Steel plants keep asking us for a way to get the worn brick lining out of ladles and converters without a man standing near them. I want us to build a tracked demolition robot, worked by remote control, with a long arm and a hydraulic breaker on the end. From one set-up it has to get at the floor, the walls and the lip of a vessel, and keep working round the bore without stopping to turn back. The chisel should get 9 m out from the middle of the machine, and the arm has to carry a 600 kg tool out there, to any side. The lining is often still hot, and brick and slag fall on everything at the front.

On site it drives through an aisle 2.8 m wide and then stands on a platform 4 m wide. The bay crane that lifts it in is good for 14 t, tool included. Power comes from the plant's own 400 V, 125 A sockets (IEC 60309), and we'll sell it as a 71 kW machine. If the radio drops out or a hose bursts, nothing may come down. Breakers wear out, so a crew must be able to take one off on site without draining the oil.

We'd make about twenty a year. This is a premium machine: a day's lost production costs the customer far more than a dearer pin, but don't waste money where nobody gains. We're a heavy steel fabricator with one small assembly crew, and there's no budget for dies or moulds.

# The design

**Nine metres out, with 600 kg on the end**

The worst case is the first section leaning fully forward, with the rest of the arm and the tool level and in line. I allow 13.0 t for the whole machine: 3.35 t of arm and tool, 0.8 t of ballast, and 8.85 t of everything else. At full stretch the 3.35 t acts about 5.05 m from the slew axis. That moment of 166 kNm governs the stance, the slewing ring and the arm's cylinders.

**Standing still on a narrow machine**

Even with the ballast, tracks alone would have to be 2.5 m wide merely to balance this load, and 3.1 m for a factor of 1.35, which is wider than the aisle. So the tracks are 2.15 m wide, and four folding legs make the stance. The pads' centres lie 1.55 m from the middle. Sideways, 8.85 t × 1.55 m = 13.7 t·m resists 3.35 t × 3.5 m = 11.7 t·m. That alone is a factor of 1.17, which is thin when blows and prising come on top. So the rear weight has 0.8 t of ballast cast on in five blocks inside its rear wall. They lie 1.02 m behind the slew axis and add 0.8 × 2.6 = 2.1 t·m, and 15.8 / 11.7 makes 1.35, before counting how far back the rest of the cast-iron weight sits.

Each leg has a 140 mm cylinder. At 185 bar it pushes 285 kN on a lever of 253 mm, or 75 kN at the pad. The average load is 34 kN; with the arm stretched out over one corner, and the machine 0.95 t heavier than planned, that leg takes about 0.65 × 137 kN = 89 kN. It need not lift this, only hold it: its cylinder, rated for 250 bar, then stands at about 220 bar. If a neighbouring pad loses the ground, though, the 158 kNm left after ballast, over the pads' 4.5 m diagonal, makes it up to 104 kN, or 255 bar: the cylinder needs a larger bore. The legs fold up by 86° for driving.

**Three arm sections, and a roll joint in the last**

A two-part arm would need a rigid link of about 5.7 m beyond the first section. It could reach the far lining, but could not turn back into a vessel. I use sections of 1,720 and 4,040 mm, then a third whose tool pin lies 2,775 mm ahead of the elbow. The third folds from straight to 105° downward.

To work round a bore, the tool needs endless roll. A rotator at the breaker is the obvious place, but it puts seals and gears in the heat. Its 210 kg or so of ring, drive and oil coupling would also sit 1.9 m further out, adding 4 kNm. Instead, a 910 mm ball ring divides the third section behind the forearm. A four-passage coupling on its axis feeds tilt and breaker, so no hose winds up. The tilt linkage swings the tool from 26° above the forearm's line to 102° below it.

**What each joint needs and gets**

- First arm: 2.75 t of arm at a mean 3.6 m and the tool at 8.4 m need 147 kNm. The 190/90 cylinder lifts by pulling: 407 kN × 0.52 m = 211 kNm, at its shortest lever.
- Second arm: about 121 kNm needed; 285 kN × 0.58 m gives at least 165 kNm.
- Third arm: about 35 kNm needed; 227 kN × 0.30 m = 68 kNm when straight.
- Tilt: 600 kg at 0.65 m needs 3.8 kNm; the linkage gives about 14 kNm at its weakest.
- Roll: with the tool square to the forearm, 600 kg × 0.8 m needs 4.7 kNm. The motor's 597 Nm through 4:1 and 114:18, at 80%, gives 12 kNm.
- Slew: on a 5° slope, 166 kNm × sin 5° = 14.5 kNm. The motor's 398 Nm through 18:1 and 100:22, at 77%, gives 25 kNm.
- Tracks: turning on the spot needs 0.6 × 137 kN × 2.15 m / 4 = 44 kNm. Each side pulls 10 kNm / 0.26 m = 38 kN, which over the 1.75 m gauge makes 67 kNm.

The slewing ring's 36 inner M20 screws see 4 × 166 / (36 × 0.912) = 20 kN each, well under their preload.

**Steel that carries the pins**

The first arm crowds two hubs, two pairs of cylinder lugs and crossed ribs into 1.7 m. Welded up, every pin would hang on a weld. I cast it in steel in sand, with 2° of draft and 4 mm of stock on bores and faces, and press the bushes straight into it. Twenty a year share the price of a pattern. The second arm's two forks and the rear weight are sand castings too.

The second arm's long middle is plain, so it is a box of two folded S355 halves, 340 × 300 × 9.5 mm. The seams lie at mid-height, where bending stress is lowest. Above the cylinder's lugs, 103 kNm gives roughly 100 MPa; fatigue of the welds there is still to be worked out.

Frame, deck, legs, roll housing, forearm and breaker box are S355 plate, cut, folded and welded. Welding pulls bores and ring seats out of true, so pivots are bored in line afterwards. The seat of each ring's outer race is milled in one holding with the drive's bore, which sets the gears' centres.

The pins of the arm's three joints and of the first cylinder are 80 mm, in 42CrMo4. The first cylinder's full push of 524 kN makes 52 MPa in double shear and about 340 MPa in bending, against some 650 MPa at yield. A hammer soon knocks a loose pin's fork oval, so the arm and leg pins have a cone at each end, and a bolt drives a slit sleeve up it until it grips the bore. The main pivots run in greased bronze. The tilt linkage's 50 mm bushes run dry on graphite and need no grease.

**A breaker that can be hit and exchanged**

The hammer sits in a steel box with a wear-steel nose. It hangs between a damper and rebound rings of HNBR, which is good to about 150 °C; natural rubber lasts only to about 80 °C. It slides on eight bronze pads with graphite plugs, since acetal melts at about 170 °C. Two hooks catch the hitch's rear bosses, the breaker swings up against the front ones, and one pin locks it there. The oil parts at two self-sealing screw couplers.

**71 kW from a 125 A socket**

At full load the motor would draw 71 kW / (√3 × 400 V × 0.8) = 128 A. A limiter holds the pump to 62 kW, or 112 A. That is enough for the hammer, whose 100 l/min at 250 bar is 42 kW of oil.

Motor, pump, valves, cylinders, rings, drives, track chains and hammer are bought; our crew should not be building hydraulics. Every cylinder has a load-holding valve on its barrel, and slew, roll and travel have spring brakes. The stop button or the radio's stop channel opens a safety relay, which cuts the valve coils and the motor's contactor.

**Hoses across moving joints**

A centre swivel with a slip ring takes oil, power and signals to the lower frame, so no hose limits slewing. The supply cable does, since it plugs into the upper body: after repeated turns one way it has to be unwound. Four hoses cross the elbow in free loops, each 1,850 mm between ferrules. Guards cover the tilt cylinder and the breaker's hoses along the middle of the forearm; from there to the couplers these hoses hang bare, so that they can follow the tilt. The supply cable leaves over a swivelling roof arm.

**Putting it together and reaching it later**

The lower frame gets its valves, running gear, tracks and legs first. Then come the slewing ring and the deck, followed by power unit, tank, cabinet and rear weight. The first two arm sections are pinned on; the third is built on the bench and goes on as a unit. Linkage, breaker, hoods and roof follow. A plugged hole in the deck lets a key reach each inner ring screw in turn, and hatches open to the swivel and the lower valves.

**Check against the brief**

- Reach of 9 m: met, 10.1 m to the chisel's edge.
- 600 kg at full reach, to any side: met at every joint, on estimated weights. Tipping is to be tested, and holds up release until the test is passed: the static factor of 1.35 shrinks if the arm comes out heavy, and blows and prising come on top. If the 0.6 t by which the pieces exceed the plan is all in the arm, 3.95 t × 3.5 m = 13.8 t·m leaves only 1.14. The test, with the arm as weighed, must show whether that covers blows and prising. If not, the legs must reach further out; the platform leaves 0.3 m a side.
- Floor, walls and lip, without turning back: met for roll and tilt; access to be tested in a vessel.
- Aisle of 2.8 m: met, 2.49 m over the folded pads.
- Platform of 4 m: met, 3.39 m over the pads.
- 14 t with tool: not yet met. The plan is 13.0 t, but adding up the pieces suggests nearer 13.6 t, and about 0.2 t of oil and 0.15 t of hoses and cables bring that to about 13.95 t. Hose sleeves, larger leg cylinders, a denser fluid and the crane's slings come on top, so steel must come out, say from the 38 mm deck. Estimates can be out too, so the first machine gets weighed with its ballast and its oil, and is released only if it stays within 14 t.
- 400 V, 125 A, 71 kW: met as installed power; the socket limits steady use to 62 kW.
- Nothing falls: provided for at every arm joint; to be tested with a cut signal and an opened hose.
- Breaker off without draining: met.
- Heat and falling brick: missed. The weak points are the bare hoses beside the breaker, at the elbow and along the second arm. They need armoured heat sleeves and the system a fire-resistant fluid, since oil from a burst can ignite on hot brick. It has to be worked out which fluid the pump and all seals stand, and whether the hoses still bend freely and have slack enough inside their sleeves. After that, the whole front, with the breaker's HNBR and bronze, is to be tested against heat and falling brick.
- No dies or moulds: met; four castings need patterns.
- Cost: not costed. Castings and bought units need quotes, and the crew's hours for twenty a year an estimate.

Some other weak spots stay open. The foot pads are bolted rigidly, so uneven ground loads their edges; they need ball joints. Roll has only about 3.7 kN left at the chisel for pushing sideways; if the plants need more, it takes a larger motor. The elbow's tilt hoses have an estimated 35 mm to spare, but can shorten by 2%, or 37 mm, under pressure, so they must be longer. On three legs, at 13.95 t, I estimate 275 MPa at the corners of the belly opening, which calls for a fatigue sum, a thicker rim if that fails, and strain gauges on the first frame.

Open points, not yet in the model below:
- Hose sleeves and fluid: hold up release, since the lining is often still hot.
- Larger leg cylinders, jointed pads, longer tilt hoses and the saving of steel: hold it up too.

design.py (build123d, millimetres) builds the pieces and their assembly, and ends with product, the parts list, where each made piece names the folder of its shop programs. Part 1 of 6:

FILE: design.py
"""Tracked demolition robot with a three-part arm, an endlessly rolling forearm and a shielded breaker.

Every link has its own frame: X ahead or along the link, Y to the machine's left, Z up or across the link.
"""

import math
from collections import Counter, namedtuple
from functools import cache, wraps

from build123d import *


# ---- Stock, fits and finishes
T3, T5, T6, T10, T13, T16, T19, T25, T32, T38 = 3.04, 4.76, 6.35, 9.53, 12.7, 15.88, 19.05, 25.4, 31.75, 38.1  # plate
BEND_R = {T3: 6, T5: 10, T6: 15, T10: 22, T13: 40}  # inside radius for each plate
PITCH = {3: 0.5, 4: 0.7, 6: 1, 8: 1.25, 10: 1.5, 12: 1.75, 16: 2, 20: 2.5, 24: 3}  # ISO 261 coarse threads
FINE = 1.5  # pitch of glands, plugs and sensors
CLEAR = {3: 3.4, 4: 4.5, 6: 6.6, 8: 9, 10: 11, 12: 13.5, 16: 17.5, 20: 22}  # ISO 273 medium clearance holes
HEX_HEAD = {8: (13, 5.3), 10: (16, 6.4), 12: (18, 7.5), 16: (24, 10), 20: (30, 12.5)}  # ISO 4017: across flats, height; class 10.9, set with thread locker
SUNK_HEAD = 17.92  # of an ISO 10642 M8
WELD_GAP = 0.3  # on the diameter, round a boss in a laser-cut plate
BOSS_STEP = 7  # a boss for a plasma-cut hole seats on a collar this wide, and is welded at both ends; its neck has 1 of play a side
CAST_STOCK, BOSS_FLARE, EYE_FLOAT = 4, (8, 20), 3  # on a casting's bores and faces; a cast boss widens by so much over so far; a side, of a cylinder's eye between cast faces
FACED, PILOT_PLAY = 4, 0.1  # a slewing ring's seat is faced by so much after welding, round a spigot that centres the ring
DRIVE_PLAY, STAY_PLAY = 0.05, 2  # of a drive's spigot in its bore; a side, of a rotary joint in the fork that turns it
SEAM = 4  # between two hood panels
DRAFT = 2  # of castings
S355, DC01, CRMO, WEAR, BRONZE, CAST_STEEL = "structural steel S355", "steel DC01", "alloy steel 42CrMo4", "wear steel 450 HB", "phosphor bronze", "cast steel"
YELLOW, GREY, BLACK, RED, ZINC, HOSE = "#f5ab00 paint", "#56585b paint", "#1e1e1f paint", "#c8141e paint", "zinc steel", "black rubber"

# ---- Pins, bushes and bosses
PIN_PLAY = 0.1  # a pin is this much under its bores
PIN_HEAD, CAP_RIM = 8, 8  # thickness of head and cap; how far both stand out round the pin
PIN_BOLT, PIN_THREAD = (16, 35), 38  # the cap's bolt, and the depth of its hole
LOCK_WASHER = (17, 25.4, 3.4)  # under that bolt: bore, outside, thickness
TAPER, TAPER_L = 12, {50: 22, 60: 22, 80: 36}  # a slit sleeve wedges each end of a pin in its fork: half angle, length for each pin
TAPER_LIP, TAPER_SLIT, TAPER_SUNK, PIN_SHORT = 1, 4, 2, 5  # the sleeve's thin end and slit; sleeve and pin end so far inside the fork's face
TAPER_TIGHT = 0.06  # of a sleeve in its bore, as wedged
CAP_NOSE, WEDGE_BOLT = 6, (16, 45)  # the cap's nose follows the sleeve into the bore, so that its rim stays 4 off the boss
NIPPLE, GREASE_D, NIPPLE_DEEP = (10, 1), 9, 12  # a DIN 71412 nipple fills each hub between its two bushes: thread, greaseway, thread's depth
BUSH = {50: (60, 35), 60: (72, 55), 80: (95, 70)}  # for each pin: outside diameter, length in the seat
BUSH_COLLAR, BUSH_RIM, BUSH_TIGHT = 4, 8, 0.1  # thrust collar's thickness and rim; press fit, by which the bore closes too
GROOVE_DEEP, RING_GROOVE, LONG_GROOVES = 1.5, (12, 4), (4, 12.7, 1.2)  # for grease: from the collar's back, width; number, cutter's diameter, depth
DRY_COLLAR = (75, 5)  # of the tilt linkage's bushes, which need no grease
SIDE_PLAY, LEAD_IN = 1, 1
EYE_HUB = (90, 40)  # short hubs of the tilt linkage: diameter, length

# ---- Cylinders: bore, rod, tube, closed length, stroke, pin, eye diameter, eye width, neck at the rod, turn of the valve block
Ram = namedtuple("Ram", "bore rod tube closed stroke pin eye width neck turn")
LEG_RAM = Ram(140, 70, 160, 780, 345, 60, 112, 70, 120, 180)  # it closes fully as the leg folds, and is its upper stop
FIRST_RAM = Ram(190, 90, 220, 1260, 760, 80, 160, 90, 150, 90)  # it closes fully before the arm reaches the cable arm and its pegs, and is its rear stop
SECOND_RAM = Ram(140, 80, 170, 1170, 850, 60, 120, 70, 110, 55)
THIRD_RAM = Ram(125, 70, 150, 1170, 850, 60, 120, 70, 110, -90)
TILT_RAM = Ram(100, 56, 120, 905, 650, 50, 96, 80, 75, 90)  # the two ends of its stroke are the tool's stops
RAM_BLOCK = (170, 90, 64, 26)  # load-holding valve on the barrel: from the pin, length, width, height
BAR = 185  # system pressure

# ---- Lower frame
FRAME_HALF, FRAME_LOW, FRAME_TOP, FRAME_END_LOW, FRAME_KNEES = 440, 370, 850, 520, (-900, 1020)
BEAM_X, BEAM_HALF, BEAM_LOW, BEAM_TOP, BEAM_FLAT = (1707, -1557), 110, 512, 900, 400
FRAME_FRONT, FRAME_REAR = BEAM_X[0] - BEAM_HALF, BEAM_X[1] + BEAM_HALF
TUBE, TUBE_X, TUBE_Z = (250, 180, 10, 20), (-420, 330), 490  # cross tubes: width, height, wall, corner
LASHING_X, LASHING_D, LASHING_RIM = (-1290, 1400), 70, 35  # eyes for chains and crane slings, near the lower edge of the frame's sides
TRAVEL_HOLE = (-760, 560, 110)  # for the travel motors' hoses: x, z, diameter
BULKHEADS_X, HOSE_WAY = (-420, 420), (40, 320, 602, 748)  # under the pedestal; their windows: y from, to, z from, to
BELLY = (490, 950, 330)  # hatch under the lower valve block: from, to, half width
SWIVEL_HATCH, VALVE_HATCH = (-240, 160, 250), (520, 940, 220)  # under the swivel's ports, and over those of the lower valves
HATCHWAY_R, BELLY_R = 40, 120  # corners of the hatchways; the frame's twist runs round those of the wide one in the belly
TUBE_PLAY, DOUBLER = 3, (155, 350, 596)  # of a cross tube in the frame's side; the plate at its end: half length, z from, to
BEAM_COVER, BUMPER, BUMPER_R = (218, 614, 786), (160, 626, 65, 78), 5  # half width, z from, z to; half width, z, height, depth
PEDESTAL_D, PEDESTAL_TOP, PEDESTAL_FLANGE = 860, 958, (790, 960)
PEDESTAL_LOW = PEDESTAL_TOP + FACED - T38  # the flange's underside

# ---- Tracks
GAUGE, SHOE_W, TRACK_LIFT, SHOE_HOLES = 1750, 400, 152, (14, 30)  # the holes: diameter, distance from the shoe's end
SHOE_T, GROUSER, CHAIN_PITCH, CHAIN_BUSH, LINK_BACK, LINK_RAIL, LINK_Y = 9, 17, 140, 44, 32, 34, (28, 58)
SPROCKET_TEETH, SPROCKET_X, IDLER_X = 23, -1092, 1058
SPROCKET_R = CHAIN_PITCH / 2 / math.sin(2 * math.pi / SPROCKET_TEETH)
CHAIN_Z = TRACK_LIFT + GROUSER + SHOE_T + LINK_BACK
WHEEL_Z = CHAIN_Z + SPROCKET_R
IDLER_R = SPROCKET_R * math.cos(2 * math.pi / SPROCKET_TEETH) - LINK_RAIL - 0.05
ROLLER_R, ROLLER_FLANGE, ROLLER_SEAT, ROLLER_FOOT = 52, 61, 44, 22  # tread, flange, axis to the seat, thickness of the foot
ROLLER_X, TOP_ROLLER_X, ROLLER_BOLT = [-683 + 234 * k for k in range(6)], (-505, 300), (44, 94)
RAIL_REAR, RAIL_FRONT, RAIL_HALF, RAIL_TOP, RAIL_CHAMFER, RAIL_RIM = -810, 610, 115, 660, 58, 24  # the track beam
RAIL_LOW = CHAIN_Z + LINK_RAIL + ROLLER_R + ROLLER_SEAT + 0.05
GUIDE_END, GUIDE_Y, GUIDE_SLOT, GUIDE_TOP, GUIDE_CAP = 1110, 97, 50, RAIL_TOP - RAIL_CHAMFER, 54
GUIDE_TIE = (795, 66)  # above and below the yoke: where its web ends, short of the recoiling idler; the inside of its horns
THRUST_X, SPRING_WAY = -15, 170  # where the tensioner bears inside the beam, and the holes that its spring passes
GREASE_COVER = (-100, 486, 115)  # middle x, z, half the distance of its screws
HUB_D, HUB_OUT, SPROCKET_BOLTS = 270, 160, (160, 10)
TRAVEL_D, TRAVEL_FLANGE, TRAVEL_BOLTS = 200, 290, (125, 12)  # the motor behind the sprocket
DRIVE_PLATE_Y, DRIVE_PLATE_R, DRIVE_SEAT, DRIVE_SEAT_D = -80, 175, 2, TRAVEL_FLANGE + 6  # its plate: outer face, radius; the seat that is milled into it
TRAVEL_Y, TRAVEL_GRIP = DRIVE_PLATE_Y - DRIVE_SEAT, T25 - DRIVE_SEAT
TRAVEL_RIB = (150, 500, 75, 80)  # behind its plate: x from, to, height, distance from the axis

# ---- Outriggers, from the hinge: X outward
LEG_Y, LEG_Z, LEG_RANGE = 585, 582, 86
EAR, EAR_R, EAR_RECESS, FOOT_PIN, FLAP_PIN = (60, 266), 95, 27, (977.5, -371), (445, 63)
LEG_HALF, TOE_HALF, LEG_KINK, TOE_X, HEEL_X, SOLE_Z = 113, 68, 500, 1083, 843, -520
LEG_BACK, LEG_BELLY, LEG_CHAMFER = ((LEG_KINK, 72), (TOE_X, -365)), ((7, -142), (HEEL_X, -482)), 30
PAD, PAD_X, PAD_R, PAD_CHAMFER, PAD_BOLTS = 296, 961.5, 30, 4, 118
PAD_T = LEG_Z + SOLE_Z - T19
FLAP_TILT, FLAP_HALF, FLAP_TIP, FLAP_HEEL, FLAP_RELIEF = 34, 128, -488, -58, 20  # by the relief, the long skirt of a folded leg clears the bumper
FLAP_SLEEVE = (12, 30, 8, 56, 4)  # bolt, diameter, length, head diameter, head height

# ---- Slew
SLEW_MODULE, SLEW_TEETH, SLEW_PINION, BACKLASH = 8, 100, 22, 0.08  # backlash in modules
SLEW_RACE, SLEW_D, SLEW_H, SLEW_STEP, SLEW_BOLTS = 980, 1090, 70, 10, (456, 520, 36)
SLEW_PILOT, SLEW_SINK, SLEW_SEAT = 850, (33, 22), (950, 135)  # the inner ring's pilot and counterbores; the deck's seat: bore, radius round the drive
SLEW_TOP, SLEW_OUTER_H = PEDESTAL_TOP + SLEW_H + SLEW_STEP, 60
DECK_Z = SLEW_TOP - FACED + T16
DECK_TOP = DECK_Z + T38
SLEW_DRIVE_AT, SLEW_DRIVE_D, SLEW_DRIVE_BOLTS = 108, 200, (128, 8)
PINION_W, SWIVEL_D, SWIVEL_BOLTS = 62, 160, (100, 4)
SWIVEL_HEAD, SWIVEL_PORT = (112, 80, 25), 22  # diameter, across its flats, height over the deck; its four ports lie so far from both middle planes
SPOOL_COLLAR = (8, 12)  # a thrust collar keeps the spool of a swivel in its housing: rim, length

# ---- Upper body; the hoods' sizes are those of their inside
BODY_HALF, EAVE_Y, SHOULDER_Z, ROOF_FALL, EAVE_RISE = 1061, 872, 1904, 0.0825, 222
SEAMS_X, DOOR_DROP, DOOR_CORNER = (-932, -453, 0, 366), 60, 140
BELT_Z, SKIRT_Z, SKIRT_LOW, SKIRT_IN, SKIRT_REAR = 1308, 1140, 1030, 105, -785
POD_X, POD_Y, POD_IN, POD_LEAN, CAP_X, CAP_Z, LIP_Z = 888, 872, 536, 0.245, 770, 1832, 1797
LAMP_LOW, LAMP_BACK, LAMP_Y, LAMP_Z, LAMP_D, BAR_Z = 1658, 690, (640, 790), 1728, 100, (1690, 1725, 1760)
WEIGHT_BACK, WEIGHT_FACE, WEIGHT_RIM, POST_Y, WEIGHT_BOLT_Z = -1130, -1085, 42, 720, (1170, 1370, 1570)  # the rear face
WEIGHT_LEDGE, WEIGHT_LIFT = (560, 660, 45, 50), (-1045, 600)  # two ledges rest on the deck: y from, to, height, depth; two M24 for lifting eye bolts, over its centre of mass
BALLAST_DEEP, BALLAST = 135, ((-210, 210, 1130, 1650), (490, 680, 1180, 1650), (-680, -490, 1180, 1650), (755, 1050, 1170, 1960), (-1050, -755, 1170, 1960))  # blocks inside the rear wall, clear of posts, inlet box and cooler: y from, to, z from, to
SPOT_FACE = (46, 2)  # under the heads of the rear weight's bolts, to DIN 974-2 for M20: diameter, depth
WEIGHT_BANDS, BAND_DEEP = ((1365, 1560), (1710, 1905)), 12  # two recesses round each rear corner
PLENUM, GRILLE = (60, 500, 220), (5, 78, 62)  # between grille and cooler: depth, half width, half height; the grille's rows, their pitch and height
COOLER_CORE, INLET_BOX = (125, 440, 195), (180, 260, 130, 30)  # depth, half width, half height; width, height, depth, drop of its middle
DOOR_HINGE, HINGE_Z, DOOR_NOTCH = (10, 110, 18), (1470, 1710), (30, 12)  # knuckle, length, width of a leaf
ROOF_TABS_X, ROOF_BEAM_Y, SHIELD_POINTS = (-305, -229, 325), 450, ((353, 2035), (353, 1985))
WALL_REAR, DECK_FRONT, HOOD_WINDOW_TOP = -340, 540, 1770
CABLE_POST, CABLE_ARM, CABLE_SWING = (-860, 80), ((-870, 34), (62, 64)), 90  # the arm's plan: x, inside half width
STOP_PEG, STOP_THREAD = (130, 105, 50), (20, 44)  # the cable arm's two stops: distance beside the post, height, diameter; their thread and its depth
MOTOR_AT, MOTOR_FEET, MOUNT_H, MOTOR_H = (-650, 45), (203, 168, 517), 60, 250  # IEC 250 M
MOTOR_Z = DECK_TOP + MOUNT_H + MOTOR_H
BELL_L, PUMP_BOLT = 248, 57.25  # pump flange SAE C, four bolts
TANK, CABINET = (-310, 330, -970, -560, 1810), (-310, 300, 600, 925, 1830)  # x from, to, y from, to, top
VALVE_AT, VALVE_SLICE, COOLER_Z = (-110, -380), 50, 1900
DOOR_WAY, DOOR_RIM, GASKET = (-289, 249, 1354, 1713), (18, 40), (2, 16, 4.5)  # the cabinet's opening; rim and gasket lie so far outside it; foam's thickness
GLANDS = {16: (18, 21, 9), 25: (29, 27, 17), 50: (55, 39, 35)}  # for each thread: across flats, height, thickest cable
BOARD, BOARD_HOLES, PILLAR = (170, 110, 1.6), (160, 100), 10
SUPPLY_PLUG, CAN_PLUG, SENSOR_PLUG, AUX_PLUG = (-78, 35), (23, 47), (49, 47), (78, 3)  # first pins on the board
COIL_PLUGS, PLUG_COILS, PLUG_PITCH, PLUG_HIGH = ((-63, -47), (7, -47)), (8, 6), 3.5, 10  # first pins, the coils of each, from pin to pin

# ---- Arm: lengths from pin to pin, and each link's angle above level as it stands
FIRST_FOOT, FIRST_L, FIRST_ANGLE, FIRST_RANGE = (560, 1230), 1720, 122.5, (-64.5, 6)
SECOND_L, SECOND_ANGLE, SECOND_RANGE = 4040, 38.9, (-37, 27.5)
THIRD_ANGLE, THIRD_RANGE = -54, (-12, 93)
TOOL_ANGLE = -86
FIRST_RAM_FOOT, FIRST_RAM_HEAD = (-80, 1290), (1689, 246)  # on the deck; on the first arm
SECOND_RAM_FOOT, SECOND_RAM_HEAD = (-43, -269), (725, -275)  # on the first arm; on the second
THIRD_RAM_FOOT, THIRD_RAM_HEAD = (2460, -290), (434, -304)  # on the second arm; on the roll housing
FOOT_HALF, HEAD_HALF = 200, 135  # hubs at the two ends of the first arm; the elbow's is like the head's
FIRST_PIN_HALF, FIRST_RAM_HALF, RAM_PIN_HALF, ARM_BRACKET_Y, RAM_BRACKET_Y, LUG_Y = 262, 126, 118, 225, 83, 65
FOOT_LUG_Y, HEAD_LUG_Y, FOOT_BOSS_Y = (48, 164), (48, 123), 166
HUB_FACE, FIRST_RAM_FACE, SECOND_RAM_FACE = 128, 116, 100  # diameters of the first arm's bosses, at their faces
FIRST_PLAN = ((-128, 168), (430, 190), (1060, 190), (1440, 126), (1832, 126))  # x, half width
FIRST_FRONT, FIRST_BACK, FIRST_WALL, FIRST_RIB, LATTICE = -165, 125, 24, 20, (250, 1530, 320)  # lattice: from, to, pitch
HEAD_WALL = 54  # over the lattice's last bay the flanks thicken to this, and carry the roots of the head lugs
BOX_X, BOX_HALF, BOX_TOP, BOX_LOW = (560, 3540), 170, 115, -185
BOX_MID = (BOX_TOP + BOX_LOW) / 2
FORK_GAP, ROOT_HALF, ELBOW_HALF, FORK_BOSS, FORK_COLLAR, LUG_NOSE = 146, 228, 200, 120, 7, 5
FIRST_GATE, FORK_GATE_X, GATE_FLAT = (sum(LATTICE[:2]) / 2, FIRST_PLAN[2][1]), 100, (34, 60, 40, 0.8)  # the flat runs so far behind a gate, ahead of it and to each side, and so deep
FORK_INSIDE = HEAD_HALF + BUSH_COLLAR + SIDE_PLAY  # both faces of each ear are milled
SPIGOT, SPIGOT_PLAY, FORK_WALL = 45, 2.5, 24  # inside the box, left as cast
BOX_RIBS_X = (640, 910, 1130, 2115, 2310, 2585)  # three ribs back each cylinder's pair of lugs, so that their thin noses don't hinge
HOSE_SLOT, FORK_HOLE = (3180, 88, 130, 40), (40, 60, 35)  # for the roll motor's hoses: x, y, length, width; diameter, y, z
CLAMP_X, CLAMP_PEGS, THIRD_PEG, PEG, PEG_THREAD = (640, 1530, 2410), (70, -95), 56, (22, 44), (10, 24)  # the two outer clamps have a third peg, so far below
HOSE_GUIDE_X, GUIDE_SINK = 995, 12  # on the first arm, where the pegs stand in drilled holes
BULKHEAD_X, SHIELD_TOP, UNIONS, UNION_THREAD, UNION_STUD = 3070, 228, ((228, 140), (228, 45)), (27, 2), 18.5  # the coupling's ports, to ISO 6149
CONE_THREAD, CONE_FLATS, CONE_ENDS, HOSE_END = (36, 2), 46, (30, 47), (15, 80)  # ISO 8434-1 S 25; a bulkhead union's ends, from its shoulder; a hose end's thread and length
BENT_END, COUPLER, COUPLER_THREAD = (48, 72), (55, 14, 30, 115), (42, 2)  # a bent hose end's height and reach; a coupler's stud, collar, nose and socket
# Across the elbow hang four loops of compact spiral hose, ISO 18752, 280 bar, each 1850 long between its ferrules and held by these alone
ELBOW_LOOPS = (((3360, 260, 40), (3400, 315, -160), (3340, 380, -450), (3490, 480, -675)),  # beside the second arm: the breaker's hose
               ((3345, 230, -50), (3385, 235, -180), (3315, 285, -475), (3515, 490, -745)))  # and the tilt cylinder's
ELBOW_BOWS = ((610, 435, -35), (700, 485, -70))  # beside the roll housing they bow so far out, which is their slack for stretching the third arm
BREAKER_BOWS = ((2565, -325, -15), (2530, -350, 30))  # the breaker's two hoses bow so far out to the side, which is their slack for curling it right in
HAMMER_BOWS = ((226, -201, -215), (217, -205, 205))  # the crowns of the two short hoses in the breaker's box
LEG_HOSE_BOW = ((170, 620), (300, 550), (450, 650), (590, 745))  # y and z in the cross beam: the slack that a leg takes up as it folds
FLANGE_END, FLANGE_BOLTS = (48, 72, 40, 22, 64), (11.9, 25.4)  # to ISO 6162-2, 3/4 inch: length, width, height; height and reach of its hose
HOUSING_HALF, ROLL_FACE, ROLL_FLANGE_D = 130, 880, 886
HOUSING_FLOOR = ((80, -65), (460, -225))  # its underside, which runs on level to the flange
CHEEK_Y, CHEEK_REAR, BRIDGE_X, BRIDGE_LOW = 44, 230, 530, -335  # two cheeks and a bridge carry the inner ends of the third cylinder's bosses
ROLL_MODULE, ROLL_TEETH, ROLL_PINION = 6, 114, 18
ROLL_RACE, ROLL_D, ROLL_H, ROLL_STEP, ROLL_BOLTS = 790, 910, 50, 6, (370, 424, 24)
ROLL_PILOT, ROLL_DRIVE_D, ROLL_DRIVE_BOLTS = 712, 125, (84, 8)  # the inner ring's pilot; the drive's spigot and bolts
ROLL_BACK, ROLL_FRONT = ROLL_FACE + FACED - T38, ROLL_FACE + ROLL_H + ROLL_STEP
FOREARM_ROOT = ROLL_FRONT - FACED + T32
COUPLING_END, COUPLING_HEAD, FLANGE_HOLES = 460, (100, 150), (156, 190)  # width and height of the spool's head; the coupling passes the housing's and the forearm's flange
ROLL_MOTOR_Z = ROLL_MODULE * (ROLL_TEETH - ROLL_PINION) / 2
MOTOR_GUARD = (285, 100, 162, 418)  # rear x, half width of the top, half width, height of the shoulder
FOREARM_PLAN = ((FOREARM_ROOT, 209), (1200, 145), (2400, 79), (2900, 79))  # x, inside half width
FOREARM_TOP = ((FOREARM_ROOT, 285), (1300, 125), (2520, -75))
FOREARM_LOW = ((FOREARM_ROOT, -285), (1300, -125), (2520, -222))
WEBS_END, FOREARM_RIBS_X, FOREARM_RIB = 2735, (1362, 1840), 60  # roof and floor run on to the tip's hub; ribs under the tilt cylinder's lugs
FOREARM_LIP, TIP_HALF, COVER_X, COVER_HIGH = 12, 94, (1230, 2170), 62
TILT_RAM_FOOT, ROCKER_PIN, ROCKER_HEAD, TIP_PIN, HITCH_PIN = (1460, 232), (2580, -155), (2735, 278), (2775, -170), (3018, 63)
ROCKER_Y, ROCKER_TIE, HITCH_HALF, LINK_BAR_Y = 99, (236, 29), 176, 50
ROCKER_TUBE, HITCH_TUBE = (50, 8), (70, 9)  # diameter, wall
GUARD_HALF, SLEEVE_HALF, GUARD_HEAD_HALF, GUARD_TOP = 89, 100, 134, 78  # insides of the tilt cylinder's guards
BLEED_PLUG = 615  # under the tilt cylinder, from its foot

# ---- Breaker: X along the chisel from the rim of the box, Z toward the front
BOX_RIM = (133, 136)  # from the tip pin
SHELL = ((0, 280, 290), (200, 280, 290), (640, 149, 200), (880, 149, 158))  # x, inside half width, half depth
SHELL_LIP, NOSE, NOSE_END = 20, ((930, 140), (1115, 80)), 1115
HEAD_X, HEAD_BOLT_X, HEAD_BOLT_Z, HEAD_BOLT_Y, HOOK_Y = 45, 22, (-210, -110, 110, 210), 130, 131
HAMMER, HAMMER_X, SLEEVE = 210, 960, (243, 360, 900)  # the sleeve guides the hammer by its pads: outside, from, to
WEAR_PAD, WEAR_PAD_X, PAD_SINK = (60, 180, 110), (394, 840), 2  # length, width, distance of its screws; their heads lie so far under its face
CHISEL_GREASE = (775, 55, 24)  # a nipple behind one of the vents: x, y, hole in the sleeve
DAMPER, REBOUND, DAMPER_SQUEEZE, DAMPER_SLEEVE = 20, 12, 2, (38, 80, 8)  # the sleeves let the bolts clamp steel: diameter, head diameter, head height
CHISEL_D, CHISEL_TOP, CHISEL_NECK, CHISEL_TIP, CHISEL_PLAY, BLADE = 100, 690, 1225, 1665, 40, 310
CHISEL_CHAMFER, CHISEL_COLLAR, RETAINER = 6, 56, (790, -52, 30)  # the retainer's x, z and diameter


# ==== Ways of drawing

BELOW, ABOVE = (Align.CENTER, Align.CENTER, Align.MAX), (Align.CENTER, Align.CENTER, Align.MIN)
Eye = namedtuple("Eye", "u v r")  # a circle that an outline runs round


def polar(r, degrees):
    return r * math.cos(math.radians(degrees)), r * math.sin(math.radians(degrees))


def between(rows, x, column=1):
    """The value at x on the straight lines through a table's rows."""
    a, b = next(((a, b) for a, b in zip(rows, rows[1:]) if x <= b[0]), rows[-2:])
    return a[column] + (b[column] - a[column]) * (x - a[0]) / (b[0] - a[0])


def toward(a, b, distance):
    return tuple(Vector(a) + (Vector(b) - Vector(a)).normalized() * distance)


def anticlockwise(nodes):
    return nodes[::-1] if sum(a[0] * b[1] - b[0] * a[1] for a, b in zip(nodes, nodes[1:] + nodes[:1])) < 0 else nodes


def outline(plane, *nodes):
    """A sketch through corners (u, v), rounded corners (u, v, radius) and round Eyes."""
    nodes = anticlockwise(nodes)
    radius = [n.r if isinstance(n, Eye) else 0 for n in nodes]
    heading, arcs = [], []
    for a, b, ra, rb in zip(nodes, nodes[1:] + nodes[:1], radius, radius[1:] + radius[:1]):
        heading.append(math.degrees(math.atan2(b[1] - a[1], b[0] - a[0]) + math.asin((ra - rb) / math.dist(a[:2], b[:2]))))
    for k, node in enumerate(nodes):
        at, come, turn = Vector(node[:2]), heading[k - 1], (heading[k] - heading[k - 1]) % 360
        if radius[k]:
            arcs.append([at + polar(radius[k], come - 90 + turn * f) for f in (0, 0.5, 1)])
        elif len(node) == 3:
            half = math.radians((turn + 180) % 360 - 180) / 2
            run, rise = node[2] * abs(math.tan(half)), math.copysign(node[2] / math.cos(half) - node[2], half)
            arcs.append([at - polar(run, come), at + polar(rise, come + math.degrees(half) + 90), at + polar(run, heading[k])])
        else:
            arcs.append([at])
    edges = [Edge.make_three_point_arc(*arc) for arc in arcs if len(arc) == 3]
    edges += [Edge.make_line(a[-1], b[0]) for a, b in zip(arcs, arcs[1:] + arcs[:1]) if (a[-1] - b[0]).length > 1e-4]
    with BuildSketch(plane) as sketch:
        add(Face(Wire.combine(edges, 1e-4)[0]))
    return sketch.sketch


def rect(u0, u1, v0, v1, r=0):
    return [(u, v, r) if r else (u, v) for u, v in ((u0, v0), (u1, v0), (u1, v1), (u0, v1))]


def mirrored(*nodes, axis=1):
    """Half an outline and its mirror image: axis is the coordinate that changes its sign."""
    other = [[-c if k == axis else c for k, c in enumerate(n)] for n in nodes]
    return [*nodes, *[Eye(*o) if isinstance(n, Eye) else tuple(o) for n, o in zip(nodes, other) if n[axis]][::-1]]


def inset(points, d):
    """The corners of a polygon, given counter-clockwise, whose sides have moved in by d."""
    ring = [Vector(p[:2]) for p in points]
    inward = [Vector(a.Y - b.Y, b.X - a.X).normalized() for a, b in zip(ring, ring[1:] + ring[:1])]
    return [tuple(p + (inward[k - 1] + inward[k]) * (d / (1 + inward[k - 1].dot(inward[k]))))[:2] for k, p in enumerate(ring)]


def tapered(plane, nodes, height, angle=DRAFT):
    """A solid that rises from an outline by height, its sides leaning in by an angle."""
    nodes, d = anticlockwise(nodes), abs(height) * math.tan(math.radians(angle))
    convex = [math.copysign(1, (b[0] - a[0]) * (c[1] - b[1]) - (b[1] - a[1]) * (c[0] - b[0])) for a, b, c in zip(nodes[-1:] + nodes, nodes, nodes[1:] + nodes[:1])]
    top = [(*p, *[max(r - d * sign, 2) for r in n[2:]]) for p, n, sign in zip(inset(nodes, d), nodes, convex)]
    return Solid.make_loft([outline(plane, *nodes).wire(), outline(plane.offset(height), *top).wire()], ruled=True)


def window(plane, *nodes, reach=3000):
    extrude(outline(plane, *nodes), reach, both=True, mode=Mode.SUBTRACT)


def pierce(d, plane, *points):
    """Holes right through, square to a plane."""
    with Locations(*[plane.location * Pos(*point[:2]) for point in points]):
        Cylinder(d / 2, 8000, mode=Mode.SUBTRACT)


def drill(d, places, depth):
    """Holes from each place down its -Z, the way a screw's shank points."""
    with Locations(*places):
        Cylinder(d / 2, depth, align=BELOW, mode=Mode.SUBTRACT)


def block(x0, x1, y0, y1, z0, z1, mode=Mode.ADD):
    with Locations(((x0 + x1) / 2, (y0 + y1) / 2, (z0 + z1) / 2)):
        Box(abs(x1 - x0), abs(y1 - y0), abs(z1 - z0), mode=mode)


def spin(axis, *points, mode=Mode.ADD):
    """Revolves a profile of (radius, place along the axis)."""
    plane = {"X": Plane.YX, "Y": Plane.XY, "Z": Plane.XZ}[axis]
    revolve(outline(plane, *points), getattr(Axis, axis), mode=mode)


def facing(point, way):
    """A place at a point, with its +Z along a way."""
    way = Vector(way).normalized()
    lead = Vector(0, 0, 1) if abs(way.X) > 0.9 else Vector(1, 0, 0)
    return Plane(point, lead - way * lead.dot(way), way).location


def aside(pin, y):
    """A place on a cross pin's axis, facing outward."""
    return facing((pin[0], y, pin[1]), (0, y, 0))


def link(at, degrees):
    return Pos(at[0], 0, at[1]) * Rot(0, -degrees, 0)


def circle(place, r, count, start=0.5):
    """A bolt circle about a place's Z."""
    return [place * Rot(0, 0, 360 * (k + start) / count) * Pos(r, 0, 0) for k in range(count)]


def corners(place, u, v):
    return [place * Pos(a * u, b * v) for a in (1, -1) for b in (1, -1)]


def other_hand(place):
    plane = Plane(place)
    return Plane(*[(v.X, -v.Y, v.Z) for v in (plane.origin, plane.x_dir, plane.z_dir)]).location


def pair(*places):
    return [*places, *map(other_hand, places)]


def normal_of(facet):
    points = [Vector(p[:3]) for p in facet]
    return sum((a.cross(b) for a, b in zip(points, points[1:] + points[:1])), Vector()).normalized()


def cut_out(*points):
    """A window in one face of a folded plate, by its corners (x, y, z) or (x, y, z, radius)."""
    plane = Plane(points[0][:3], z_dir=normal_of(points))
    window(plane, *[(*tuple(plane.to_local_coords(Vector(p[:3])))[:2], *p[3:]) for p in points], reach=20)


def fold(t, out, *facets):
    """A folded plate. Facets are rings of corners (x, y, z) or (x, y, z, radius) on one side of it; the metal lies toward out
    from the first. A facet that shares two corners with an earlier one hangs on it by a bend."""
    rings, bends, back = [[Vector(p[:3]) for p in f] for f in facets], [], {}
    radii = [[p[3:] for p in f] for f in facets]
    for k, ring in enumerate(rings):
        shared = lambda way: [(m, i, j) for m in range(k) for i in range(len(rings[m])) for j in range(len(ring)) if (rings[m][i] - ring[j - way]).length + (rings[m][i - 1] - ring[j - 1 + way]).length < 1e-3]
        if shared(0) if k else normal_of(facets[0]).dot(Vector(out)) < 0:
            ring.reverse()
            radii[k].reverse()
        bends += [(m, i, k, j) for m, i, j in shared(1)[:1]]
    normals = [normal_of([tuple(p) for p in ring]) for ring in rings]
    inward = lambda k, i: normals[k].cross(rings[k][i] - rings[k][i - 1]).normalized()
    turns = [math.copysign(normals[m].get_angle(normals[k]), inward(k, j).dot(normals[m])) for m, i, k, j in bends]
    for (m, i, k, j), turn in zip(bends, turns):
        back[m, i] = back[k, j] = (BEND_R[t] + t * (turn > 0)) * math.tan(math.radians(abs(turn)) / 2)
    trimmed = []
    for k, ring in enumerate(rings):  # each edge at a bend steps back to where the bend begins
        trimmed.append([])
        for i, point in enumerate(ring):
            a, b, da, db = inward(k, i), inward(k, (i + 1) % len(ring)), back.get((k, i), 0), back.get((k, (i + 1) % len(ring)), 0)
            trimmed[k].append(point + (a * (da - db * a.dot(b)) + b * (db - da * a.dot(b))) / (1 - a.dot(b) ** 2) if da or db else point)
    solids = []
    for (m, i, k, j), turn in zip(bends, turns):
        root, along = rings[m][i - 1], (rings[m][i] - rings[m][i - 1]).normalized()
        span = []
        for pick, ends in ((max, ((m, i - 1), (k, j))), (min, ((m, i), (k, j - 1)))):
            reach = [(trimmed[a][b] - root).dot(along) for a, b in ends]
            span.append(pick(reach))
            for (a, b), s in zip(ends, reach):
                if abs(s - span[-1]) < 1.2:
                    trimmed[a][b] += along * (span[-1] - s)
        start = root + inward(m, i) * back[m, i]
        centre = start + normals[m] * (BEND_R[t] + t if turn > 0 else -BEND_R[t])
        edge = Face(Wire.make_polygon([start + along * s + normals[m] * h for s, h in ((span[0], 0), (span[1], 0), (span[1], t), (span[0], t))]))
        solids.append(Solid.revolve(edge, abs(turn), Axis(centre, along if turn < 0 else -along)))
    for ring, rounds, normal in zip(trimmed, radii, normals):
        plane = Plane(ring[0], z_dir=normal)
        flat = outline(plane, *[(*tuple(plane.to_local_coords(p))[:2], *r) for p, r in zip(ring, rounds)])
        solids.append(Solid.extrude(flat.face(), normal * t))
    add(solids[0].fuse(*solids[1:], tol=1e-4) if bends else solids[0])


def teeth(module, count, tip, root, thick, phase=0, blend=0):
    """The outline of involute teeth of 20 degrees; thick is a tooth's width on the pitch circle, blend that of its root fillet."""
    pitch_r = module * count / 2
    base_r = pitch_r * math.cos(math.radians(20))
    involute = lambda r: math.tan(a := math.acos(min(base_r / r, 1))) - a
    half = lambda r: math.degrees(thick / 2 / pitch_r + involute(pitch_r) - involute(r))
    foot, spread = max(root + 1.3 * blend, base_r), math.degrees(blend / root)
    with BuildSketch() as sketch:
        with BuildLine():
            edges = []
            for k in range(count):
                mid, after = phase + 360 * k / count, phase + 360 * (k + 1) / count
                for hand in (-1, 1):
                    edges.append(Edge.make_three_point_arc(*[polar(r, mid + hand * half(r)) for r in (foot, (2 * foot + tip) / 3, tip)]))
                    if blend:
                        edges.append(Edge.make_three_point_arc(*[polar(r, mid + hand * (half(foot) + f * spread)) for r, f in ((root, 1), (root + blend / 3, 0.36), (foot, 0))]))
                edges.append(Edge.make_three_point_arc(*[polar(tip, mid + s * half(tip)) for s in (-1, 0, 1)]))
                edges.append(Edge.make_three_point_arc(*[polar(root, a) for a in (mid + half(foot) + spread, (mid + after) / 2, after - half(foot) - spread)]))
            add(edges)
        make_face()
    return sketch.sketch


# ==== The list of pieces

PIECES, TAPPED = {}, []


def listed(name, part, **entry):
    part.label = name
    PIECES[name] = entry
    return part


def made(material, finish):
    """Lists a piece that the shop makes, under its function's name."""
    def note(make):
        folder = make.__name__.removeprefix("make_")
        return cache(wraps(make)(lambda: listed(folder.replace("_", " ").capitalize(), make(), folder=folder, material=material, finish=finish)))
    return note


def bought(sold_as, material, finish, kg, **more):
    """Lists a bought piece, with the threads that its function taps."""
    def note(make):
        def build():
            TAPPED.clear()
            part = make()
            threads = {"threads": list(TAPPED)} if TAPPED else {}
            return listed(make.__name__.removeprefix("make_").replace("_", " ").capitalize(), part, bought=sold_as, material=material, finish=finish, grams=round(kg * 1000), **threads, **more)
        return cache(wraps(make)(build))
    return note


def thread(d, places, start, end, male=False, pitch=None):
    for place in places:
        TAPPED.append({"male": male, "d": d, "pitch": pitch or PITCH[d], "from": list((place * Pos(0, 0, -start)).position), "to": list((place * Pos(0, 0, -end)).position)})


def tap(d, places, depth, grip=0, pitch=None):
    """Tapped holes in a bought piece, for screws at places that first pass through a grip."""
    drill(d, [place * Pos(0, 0, -grip) for place in places], depth)
    thread(d, places, grip, grip + depth, pitch=pitch)


def left_to_right(part):
    with BuildPart() as p:
        add(mirror(part, Plane.XZ, mode=Mode.PRIVATE))
    return p.part


# ==== Standard parts


@cache
def bolt(d, length):
    flats, high = HEX_HEAD[d]
    with BuildPart() as p:
        hexagon(flats, high)
        Cylinder(d / 2, length, align=BELOW)
    return listed(f"Bolt M{d}x{length}", p.part, bought=f"ISO4017 M{d}x{length}")


@cache
def socket_screw(d, length):
    head, key = {3: (5.5, 2.5), 4: (7, 3), 6: (10, 5), 8: (13, 6), 10: (16, 8), 12: (18, 10), 16: (24, 14), 20: (30, 17)}[d]
    with BuildPart() as p:
        spin("Z", (0, -length), (d / 2, -length), (d / 2, 0), (head / 2, 0), (head / 2, d), (0, d))
        with BuildSketch(Plane.XY.offset(d)):
            RegularPolygon(key / 2, 6, major_radius=False)
        extrude(amount=-0.55 * d, mode=Mode.SUBTRACT)
    return listed(f"Socket screw M{d}x{length}", p.part, bought=f"ISO4762 M{d}x{length}")


@cache
def button_screw(length):
    with BuildPart() as p:
        spin("Z", (0, -length), (4, -length), (4, 0), (7, 0), (7, 0.7), (5.8, 2.9), (3, 4.4), (0, 4.4))
        with BuildSketch(Plane.XY.offset(4.4)):
            RegularPolygon(2.5, 6, major_radius=False)
        extrude(amount=-2.6, mode=Mode.SUBTRACT)
    return listed(f"Button screw M8x{length}", p.part, bought=f"ISO7380 M8x{length}", finish=ZINC)


@cache
def countersunk_screw(length):
    with BuildPart() as p:
        spin("Z", (0, -length), (4, -length), (4, 4 - SUNK_HEAD / 2), (SUNK_HEAD / 2, 0), (0, 0))
        with BuildSketch():
            RegularPolygon(2.5, 6, major_radius=False)
        extrude(amount=-3, mode=Mode.SUBTRACT)
    return listed(f"Countersunk screw M8x{length}", p.part, bought=f"ISO10642 M8x{length}")


def washer(bore, d, thick):
    with BuildPart() as p:
        spin("Z", *rect(bore / 2, d / 2, 0, thick))
    return p.part


@bought("wedge-locking washer pair M16, DIN 25201", "steel", ZINC, 0.007)
def make_lock_washer():
    return washer(*LOCK_WASHER)


@bought("large hardened washer DIN 6340 M16, 17 x 45 x 6", "steel", ZINC, 0.064)
def make_large_washer():
    """Thick enough to bridge the wide hole in a foot of the motor."""
    return washer(17, 45, 6)


def hexagon(flats, height):
    with BuildSketch() as sketch:
        RegularPolygon(flats / 2, 6, major_radius=False)
    extrude(sketch.sketch, height)


def gland(d, length):
    flats, high, bore = GLANDS[d]
    with BuildPart() as p:
        spin("Z", (0, -length), (d / 2, -length), (d / 2, 0), (flats / 2 - 0.5, 0), (flats / 2 - 0.5, 0.75 * high), (bore / 2 + 1.5, high), (0, high))
        hexagon(flats, 0.24 * high)
        pierce(bore, Plane.XY, (0, 0))
        thread(d, [Pos()], 0, length, male=True, pitch=FINE)
    return p.part


@bought("brass cable gland M16 x 1.5, cable 5 to 9 mm, IP68", "brass", "chrome", 0.025)
def make_small_gland():
    return gland(16, 6)


@bought("brass cable gland M25 x 1.5, cable 10 to 17 mm, IP68", "brass", "chrome", 0.07)
def make_middle_gland():
    return gland(25, 8)


@bought("brass cable gland M50 x 1.5, long thread, cable 27 to 35 mm, IP68", "brass", "chrome", 0.33)
def make_large_gland():
    return gland(50, 14)


@bought("hex lock nut M50x1.5, 60 across flats, 5.5 high", "brass", "chrome", 0.05)
def make_gland_nut():
    with BuildPart() as p:
        hexagon(60, 5.5)
        tap(50, [Pos(0, 0, 5.5)], 5.5, pitch=FINE)
    return p.part


@bought("grease nipple M10x1, DIN 71412 A, straight", ZINC, ZINC, 0.006)
def make_grease_nipple():
    with BuildPart() as p:
        spin("Z", (0, -5.5), (4.4, -5.5), (5, -4.9), (5, 0), (3, 0), (3, 3), (2.45, 4.4), (2.45, 5.8), (3.25, 6.8), (3.25, 7.9), (1.6, 10.5), (0, 10.5))
        with BuildSketch():
            RegularPolygon(5.5, 6, major_radius=False, rotation=30)
        extrude(amount=3)
        with Locations((0, 0, 10.5)):
            Cylinder(1, 1, mode=Mode.SUBTRACT)
        with Locations((0, 0, 9.6)):
            Sphere(0.9)  # the ball that closes it
        drill(2.5, [Pos(0, 0, 3)], 8.5)
        thread(NIPPLE[0], [Pos()], 0, 5.5, male=True, pitch=NIPPLE[1])
    return p.part


# ==== Pins, bushes and bosses: the outer face lies at z = 0


def pin(d, half):
    """A headed pin across a fork that is 2 x half wide; a cap and a bolt keep it at its other end."""
    r, head, end = (d - PIN_PLAY) / 2, d / 2 + CAP_RIM, -2 * half
    with BuildPart() as p:
        spin("Z", (0, end), (r - 2, end), (r, end + 4), (r, 0), (head, 0), (head, PIN_HEAD - 1.5), (head - 1.5, PIN_HEAD), (0, PIN_HEAD))
        drill(PIN_BOLT[0], [facing((0, 0, end), (0, 0, -1))], PIN_THREAD)
    return p.part


def taper_radius(d, depth):
    """Of the cone between a pin and its sleeve, at a depth under the cap's nose."""
    return d / 2 - TAPER_LIP - (TAPER_L[d] - depth) * math.tan(math.radians(TAPER))


def expanding_pin(d, half):
    """A pin that cannot turn or knock in its fork: at each end a bolt and a cap drive a slit sleeve up a cone, against the boss."""
    r, tip, ends = (d - PIN_PLAY) / 2, taper_radius(d, PIN_SHORT - TAPER_SUNK), (-PIN_SHORT, PIN_SHORT - 2 * half)
    cone = (r - tip) / math.tan(math.radians(TAPER))
    with BuildPart() as p:
        spin("Z", (0, ends[1]), (tip, ends[1]), (r, ends[1] + cone), (r, ends[0] - cone), (tip, ends[0]), (0, ends[0]))
        drill(PIN_BOLT[0], [Pos(0, 0, ends[0]), facing((0, 0, ends[1]), (0, 0, -1))], PIN_THREAD)
    return p.part


def taper_ring(d):
    length, r = TAPER_L[d], (d + TAPER_TIGHT) / 2
    with BuildPart() as p:
        spin("Z", (d / 2 - TAPER_LIP, -length), (d / 2 - 0.3, -length), (r, 1 - length), (r, -0.5), (d / 2 - 0.5, 0), (taper_radius(d, 0), 0))
    return p.part


def taper_sleeve(d):
    with BuildPart() as p:
        add(taper_ring(d))
        block(-TAPER_SLIT / 2, TAPER_SLIT / 2, 0, d, -TAPER_L[d], 0, Mode.SUBTRACT)
    return p.part


def cap(d):
    r, hole = d / 2 + CAP_RIM, CLEAR[PIN_BOLT[0]] / 2
    with BuildPart() as p:
        spin("Z", (hole, 0), (r, 0), (r, PIN_HEAD - 1.5), (r - 1.5, PIN_HEAD), (hole, PIN_HEAD))
    return p.part


def wedge_cap(d):
    """Its nose drives the sleeve of an expanding pin; its rim only keeps a pin that has come loose."""
    r, nose, hole, top = d / 2 + CAP_RIM, d / 2 - 0.5, CLEAR[WEDGE_BOLT[0]] / 2, CAP_NOSE + PIN_HEAD
    with BuildPart() as p:
        spin("Z", (hole, 0), (nose - 0.5, 0), (nose, 0.5), (nose, CAP_NOSE), (r, CAP_NOSE), (r, top - 1.5), (r - 1.5, top), (hole, top))
    return p.part


def plain_bush(d):
    r, (seat, length) = (d + BUSH_TIGHT) / 2, BUSH[d]
    out, rim = (seat + BUSH_TIGHT) / 2, seat / 2 + BUSH_RIM
    with BuildPart() as p:
        spin("Z", (r, -length), (out - 0.5, -length), (out, 2 - length), (out, 0), (rim, 0), (rim, BUSH_COLLAR), (r + LEAD_IN, BUSH_COLLAR), (r, BUSH_COLLAR - LEAD_IN))
    return p.part


def long_grooves(d):
    """The places of the cutter at the closed ends of a bush's long grooves."""
    count, cutter, deep = LONG_GROOVES
    return circle(Pos(0, 0, -RING_GROOVE[0]), (d + BUSH_TIGHT - cutter) / 2 + deep, count)


def bush(d):
    """Long grooves lead the grease from the hub to a ring groove near the collar."""
    at, width = RING_GROOVE
    with BuildPart() as p:
        add(plain_bush(d))
        drill(d + BUSH_TIGHT + 2 * GROOVE_DEEP, [Pos(0, 0, -at)], width)
        drill(LONG_GROOVES[1], long_grooves(d), BUSH[d][1])
    return p.part


def rough_hole(d):
    """The hole for the neck of a collared boss."""
    return d - 2 * BOSS_STEP + 2


def boss(bore, d, length, recess=0, collar=0):
    """A ring that is welded into a plate; a recess sinks the pin's cap and bolt."""
    r, out, mouth = bore / 2, d / 2, bore / 2 + CAP_RIM + 2
    neck, step = (out - BOSS_STEP, [(out - BOSS_STEP, -collar), (out, -collar)]) if collar else (out, [])
    inside = [(mouth, 0), (mouth, -recess)] if recess else []
    with BuildPart() as p:
        spin("Z", (r + LEAD_IN, -length), (neck - LEAD_IN, -length), (neck, LEAD_IN - length), *step, (out, -LEAD_IN), (out - LEAD_IN, 0), *inside, (r + LEAD_IN, -recess), (r, -recess - LEAD_IN), (r, LEAD_IN - length))
    return p.part


def hub_nipple(d):
    return facing((0, d / 2, 0), (0, 1, 0))


def hub(pin_d, d, half, greased=True):
    """A tube through a link, which takes a bush at each end."""
    seat = BUSH[pin_d][0] / 2
    with BuildPart() as p:
        spin("Z", *mirrored((d / 2, half - LEAD_IN), (d / 2 - LEAD_IN, half), (seat + LEAD_IN, half), (seat, half - LEAD_IN)))
        if greased:
            drill(NIPPLE[0], [hub_nipple(d)], d / 2)
    return p.part


@bought("flanged bush 50 x 60 x 40, collar 75 x 5, bronze with graphite plugs, self-lubricating", "bronze", "bronze", 0.33)
def make_bush_50():
    (seat, length), (collar, thick) = BUSH[50], DRY_COLLAR
    r, out = 25 + 0.04, seat / 2 + 0.03
    with BuildPart() as p:
        spin("Z", (r, -length), (out - 0.5, -length), (out, 2 - length), (out, 0), (collar / 2, 0), (collar / 2, thick), (r + LEAD_IN, thick), (r, thick - LEAD_IN))
    return p.part

def shouldered_sleeve(bolt_d, d, length, head, high):
    hole = CLEAR[bolt_d] / 2
    with BuildPart() as p:
        spin("Z", (hole, -length), (d / 2 - 0.5, -length), (d / 2, 0.5 - length), (d / 2, 0), (head / 2, 0), (head / 2, high - 1.5), (head / 2 - 1.5, high), (hole, high))
    return p.part


@made(BRONZE, "bronze")
def make_bush_60():
    return bush(60)


@made(BRONZE, "bronze")
def make_bush_80():
    return bush(80)


@made(CRMO, ZINC)
def make_taper_sleeve_50():
    return taper_sleeve(50)


@made(CRMO, ZINC)
def make_taper_sleeve_60():
    return taper_sleeve(60)


@made(CRMO, ZINC)
def make_taper_sleeve_80():
    return taper_sleeve(80)


@made(S355, ZINC)
def make_pin_cap_30():
    return cap(30)


@made(S355, ZINC)
def make_pin_cap_50():
    return cap(50)


@made(CRMO, ZINC)
def make_rocker_pin_cap():
    return wedge_cap(50)


@made(CRMO, ZINC)
def make_pin_cap_60():
    return wedge_cap(60)


@made(CRMO, ZINC)
def make_pin_cap_80():
    return wedge_cap(80)


# ==== Cylinders: closed, the barrel's pin at the origin, the rod toward +X


def ram_name(ram):
    return f"hydraulic cylinder {ram.bore}/{ram.rod} x {ram.stroke}, greased eyes for {ram.pin} mm pins, load-holding valve, 250 bar"


def ram_inside(ram):
    """Where the bore begins, how long the piston is, and where the barrel ends."""
    floor, front = ram.eye / 2 + 18 + 0.45 * (ram.tube - ram.width), ram.closed - ram.neck
    return floor, min((front - floor - ram.stroke) / 2, 90), front


def barrel(ram, pad=None):
    floor, piston, front = ram_inside(ram)
    r, neck, gland = ram.tube / 2, ram.eye / 2 + 8, floor + piston + ram.stroke
    x, length, width, high = RAM_BLOCK
    with BuildPart() as p:
        spin("X", (0, neck), (ram.width / 2 - 1, neck), (r, floor - 10), (r, front - 3), (r - 3, front), (0, front))
        extrude(outline(Plane.XZ, Eye(0, 0, ram.eye / 2), (floor - 12, -0.4 * ram.eye), (floor - 12, 0.4 * ram.eye)), ram.width / 2, both=True)
        with Locations(Rot(ram.turn, 0, 0)):
            with Locations((x + length / 2, 0, r - 10), (gland - 10, 0, r - 10)):
                Box(length * 0.8, width, high + 10, align=ABOVE)
            with Locations(Location(((x + gland) / 2, 0, r + high / 2 + 2), (0, 90, 0))):
                Cylinder(9, gland - x - length / 2)  # pipe to the rod side
        if pad:
            for d, at in ((10, pad), (8, GUARD_REST)):
                block(at - 25, at + 25, -20, 20, r - 8, GUARD_TOP)
                tap(d, [Pos(at, 0, GUARD_TOP)], 16)
            with Locations((BLEED_PLUG, 0, 5 - r)):
                Cylinder(14, 25, align=BELOW)
        spin("X", (0, floor), (ram.bore / 2, floor), (ram.bore / 2, gland), (ram.rod / 2 + 0.05, gland), (ram.rod / 2 + 0.05, front), (0, front), mode=Mode.SUBTRACT)
        pierce(ram.pin, Plane.XZ, (0, 0))
    return p.part


def rod(ram, pad=None):
    floor, piston, front = ram_inside(ram)
    r, neck = ram.bore / 2 - 0.05, ram.closed - ram.eye / 2 - 14
    with BuildPart() as p:
        spin("X", (0, floor), (r, floor), (r, floor + piston), (ram.rod / 2, floor + piston), (ram.rod / 2, neck + 4), (0, neck + 4))
        extrude(outline(Plane.XZ, Eye(ram.closed, 0, ram.eye / 2), (neck, ram.rod / 2 + 2), (neck, -ram.rod / 2 - 2)), ram.width / 2, both=True)
        if pad:
            block(ram.closed - pad - 14, ram.closed - pad + 14, -20, 20, 20, GUARD_TOP + SLEEVE_HALF - GUARD_HALF)
            tap(10, [Pos(ram.closed - pad, 0, GUARD_TOP + SLEEVE_HALF - GUARD_HALF)], 20)
        pierce(ram.pin, Plane.XZ, (ram.closed, 0))
    return p.part


# ==== Lower frame

FRAME_IN, BELLY_Z = FRAME_HALF - T19, FRAME_LOW + 10
FRAME_KEEL = [(FRAME_REAR, FRAME_END_LOW), *[(x, FRAME_LOW) for x in FRAME_KNEES], (FRAME_FRONT, FRAME_END_LOW)]
BELLY_BOLTS, SWIVEL_HATCH_BOLTS = ([facing((x, y, BELLY_Z - T10), (0, 0, -1)) for x in (x0 - 20, x1 + 20) for y in (-half, 0, half)] for x0, x1, half in (BELLY, SWIVEL_HATCH))
VALVE_HATCH_SCREWS = [Pos(x, s * (VALVE_HATCH[2] + 20), FRAME_TOP + T5) for x in (VALVE_HATCH[0] + 40, sum(VALVE_HATCH[:2]) / 2, VALVE_HATCH[1] - 40) for s in (1, -1)]
LOWER_VALVE, LOWER_BOX = Pos(BELLY[0] + 120, 0, BELLY_Z) * Rot(0, 0, 90), Pos(BELLY[1] - 95, 0, BELLY_Z) * Rot(0, 0, 90)
BEAM_COVER_BOLTS = [facing((BEAM_HALF + T10, y, sum(BEAM_COVER[1:]) / 2), (1, 0, 0)) for y in (20 - BEAM_COVER[0], BEAM_COVER[0] - 20)]
SWIVEL_SCREWS = circle(Pos(0, 0, FRAME_TOP + 20), *SWIVEL_BOLTS)
SLEW_INNER_BOLTS = circle(Pos(0, 0, PEDESTAL_TOP + SLEW_H - SLEW_SINK[1]), SLEW_BOLTS[0], SLEW_BOLTS[2])
SLEW_OUTER_BOLTS = circle(facing((0, 0, SLEW_TOP - SLEW_OUTER_H), (0, 0, -1)), SLEW_BOLTS[1], SLEW_BOLTS[2])


@made(S355, GREY)
def make_frame_side():
    w, h, _, r = TUBE
    with BuildPart() as p:
        extrude(outline(Plane.XZ, *FRAME_KEEL, (FRAME_FRONT, FRAME_TOP - T19), (FRAME_REAR, FRAME_TOP - T19)), T19 / 2, both=True)
        for x in TUBE_X:
            window(Plane.XZ, *rect(x - (w + TUBE_PLAY) / 2, x + (w + TUBE_PLAY) / 2, TUBE_Z - h / 2, TUBE_Z + h / 2 + TUBE_PLAY, r - 5))
        pierce(TRAVEL_HOLE[2], Plane.XZ, TRAVEL_HOLE)
        pierce(LASHING_D, Plane.XZ, *[(x, between(FRAME_KEEL, x) + LASHING_RIM + LASHING_D / 2) for x in LASHING_X])
    return p.part


@bought("rubber grommet for a 110 hole in 19 mm plate, bore 98", "rubber EPDM", "black rubber", 0.09)
def make_hose_grommet():
    r = TRAVEL_HOLE[2] / 2
    with BuildPart() as p:
        spin("Z", *mirrored((r, T19 / 2), (r + 3, T19 / 2), (r + 3, T19 / 2 + 4, 2), (r - 6, T19 / 2 + 4, 4)))
    return p.part


def hatchway(x0, x1, half, r=HATCHWAY_R):
    window(Plane.XY, *rect(x0, x1, -half, half, r))


@made(S355, GREY)
def make_frame_top():
    edge, waist = FRAME_HALF + 14, PEDESTAL_D / 2 + 70
    with BuildPart() as p:
        extrude(outline(Plane.XY.offset(FRAME_TOP - T19), *mirrored((FRAME_REAR, edge), (-600, edge, 200), (-400, waist, 200), (400, waist, 200), (600, edge, 200), (FRAME_FRONT, edge))), T19)
        pierce(SWIVEL_D + 4, Plane.XY, (0, 0))
        drill(12, SWIVEL_SCREWS, 60)
        hatchway(*VALVE_HATCH)
        drill(8, VALVE_HATCH_SCREWS, 40)
    return p.part


@made(S355, GREY)
def make_valve_hatch():
    x0, x1, half = VALVE_HATCH
    with BuildPart() as p:
        extrude(outline(Plane.XY.offset(FRAME_TOP), *rect(x0 - 25, x1 + 25, -half - 40, half + 40, 25)), T5)
        drill(CLEAR[8], VALVE_HATCH_SCREWS, T5)
    return p.part


@made(S355, GREY)
def make_frame_floor():
    rows = [(FRAME_REAR + 4, FRAME_END_LOW + 10), *[(x, BELLY_Z) for x in FRAME_KNEES], (FRAME_FRONT - 4, FRAME_END_LOW + 10)]
    with BuildPart() as p:
        fold(T13, (0, 0, 1), *[mirrored((a[0], FRAME_IN, a[1]), (b[0], FRAME_IN, b[1])) for a, b in zip(rows, rows[1:])])
        for x in LASHING_X:  # room for a hook or shackle behind each eye
            for hand in (1, -1):
                cut_out(*[(u, hand * v, between(rows, u), 25) for u, v in rect(x - LASHING_D, x + LASHING_D, FRAME_IN - LASHING_D, FRAME_HALF + 20)])
        hatchway(*BELLY, BELLY_R)
        hatchway(*SWIVEL_HATCH)
        drill(12, BELLY_BOLTS + SWIVEL_HATCH_BOLTS, 40)
    return p.part


def floor_cover(x0, x1, half, bolts):
    extrude(outline(Plane.XY.offset(BELLY_Z - T10), *rect(x0 - 45, x1 + 45, -half - 30, half + 30, 25)), T10)
    drill(CLEAR[12], bolts, T10)


@made(S355, GREY)
def make_belly_plate():
    with BuildPart() as p:
        floor_cover(*BELLY, BELLY_BOLTS)
        drill(8, [LOWER_VALVE * s for s in valve_screws(6)], 40)
        drill(6, [LOWER_BOX * s for s in BOX_FEET], 40)
    return p.part


@made(S355, GREY)
def make_swivel_hatch():
    with BuildPart() as p:
        floor_cover(*SWIVEL_HATCH, SWIVEL_HATCH_BOLTS)
    return p.part


@made(S355, GREY)
def make_cross_tube():
    w, h, wall, r = TUBE
    with BuildPart() as p:
        with BuildSketch(Plane.XZ):
            RectangleRounded(w, h, r)
            RectangleRounded(w - 2 * wall, h - 2 * wall, r - wall, mode=Mode.SUBTRACT)
        extrude(amount=GAUGE / 2 - RAIL_HALF - T19, both=True)
    return p.part


@made(S355, GREY)
def make_frame_bulkhead():
    y0, y1, z0, z1 = HOSE_WAY
    with BuildPart() as p:
        extrude(outline(Plane.YZ, *rect(-FRAME_IN, FRAME_IN, TUBE_Z + TUBE[1] / 2, FRAME_TOP - T19, 15)), T19 / 2, both=True)
        for hand in (1, -1):
            window(Plane.YZ, *rect(hand * y0, hand * y1, z0, z1, 30))
    return p.part


@made(S355, GREY)
def make_pedestal():
    with BuildPart() as p:
        revolve(outline(Plane.XZ, *rect(PEDESTAL_D / 2 - T19, PEDESTAL_D / 2, 0, PEDESTAL_LOW - FRAME_TOP)), Axis.Z)
    return p.part


def pedestal_flange_blank():
    with BuildPart() as p:
        spin("Z", *rect(PEDESTAL_FLANGE[0] / 2, PEDESTAL_FLANGE[1] / 2, PEDESTAL_LOW, PEDESTAL_LOW + T38))
        pierce(20, Plane.XY, *[tuple(s.position) for s in SLEW_INNER_BOLTS])
    return p.part


@made(S355, GREY)
def make_pedestal_flange():
    """It is tapped for the inner ring's screws, and leaves land for a fillet weld of 13 on both sides of the pedestal's wall."""
    with BuildPart() as p:
        add(pedestal_flange_blank())
        spin("Z", *rect((SLEW_PILOT - PILOT_PLAY) / 2, PEDESTAL_FLANGE[1], PEDESTAL_TOP, PEDESTAL_TOP + FACED), mode=Mode.SUBTRACT)
    return p.part


@made(S355, GREY)
def make_beam_face():
    hinge, ear = (LEG_Y, LEG_Z), (LEG_Y + EAR[0], LEG_Z + EAR[1])
    with BuildPart() as p:
        extrude(outline(Plane.YZ, *mirrored(Eye(*hinge, 78), Eye(*ear, EAR_R), (BEAM_FLAT, BEAM_TOP, 600), axis=0)), T19 / 2, both=True)
        pierce(110 + WELD_GAP, Plane.YZ, *mirrored(hinge, ear, axis=0))
        window(Plane.YZ, *rect(55 - BEAM_COVER[0], BEAM_COVER[0] - 55, BEAM_COVER[1] + 20, BEAM_COVER[2] - 20, 30))
        drill(12, BEAM_COVER_BOLTS, 200)
    return p.part


@made(S355, GREY)
def make_beam_web():
    with BuildPart() as p:
        Box(2 * (BEAM_HALF - T19), 2 * (BEAM_FLAT + 50), T13, align=ABOVE)
    return p.part


@made(S355, GREY)
def make_beam_hub():
    return hub(60, 110, LEG_HALF - SIDE_PLAY - BUSH_COLLAR)


@made(S355, GREY)
def make_ear_boss():
    return boss(60, 110, BEAM_HALF - LEG_RAM.width / 2 - SIDE_PLAY, recess=EAR_RECESS)


@made(CRMO, ZINC)
def make_ear_pin():
    return expanding_pin(60, BEAM_HALF - EAR_RECESS)


@made(S355, GREY)
def make_beam_cover():
    half, low, high = BEAM_COVER
    with BuildPart() as p:
        extrude(outline(Plane.YZ.offset(BEAM_HALF), *rect(-half, half, low, high, 15)), T10)
        drill(CLEAR[12], BEAM_COVER_BOLTS, T10)
    return p.part


@made(S355, GREY)
def make_bumper():
    half, _, high, deep = BUMPER
    with BuildPart() as p:
        with BuildSketch(Plane.XZ):
            RectangleRounded(deep, high, BUMPER_R, align=(Align.MIN, Align.MIN))
        extrude(amount=half, both=True)
    return p.part


# ==== Tracks, from the middle of the chain: Y outward

TOP_ROLLER_Z = RAIL_TOP + T19 + ROLLER_SEAT
ROLLERS = [Pos(x, 0, RAIL_LOW - ROLLER_SEAT) * Rot(0, 180, 0) for x in ROLLER_X] + [Pos(x, 0, TOP_ROLLER_Z) for x in TOP_ROLLER_X]
ROLLER_SCREWS = corners(Pos(0, 0, ROLLER_FOOT - ROLLER_SEAT), *ROLLER_BOLT)
SPROCKET = Pos(SPROCKET_X, 0, WHEEL_Z)
SPROCKET_SCREWS = circle(aside((0, 0), T38 / 2), *SPROCKET_BOLTS)
TRAVEL_SCREWS = circle(aside((0, 0), TRAVEL_Y - TRAVEL_GRIP), *TRAVEL_BOLTS)
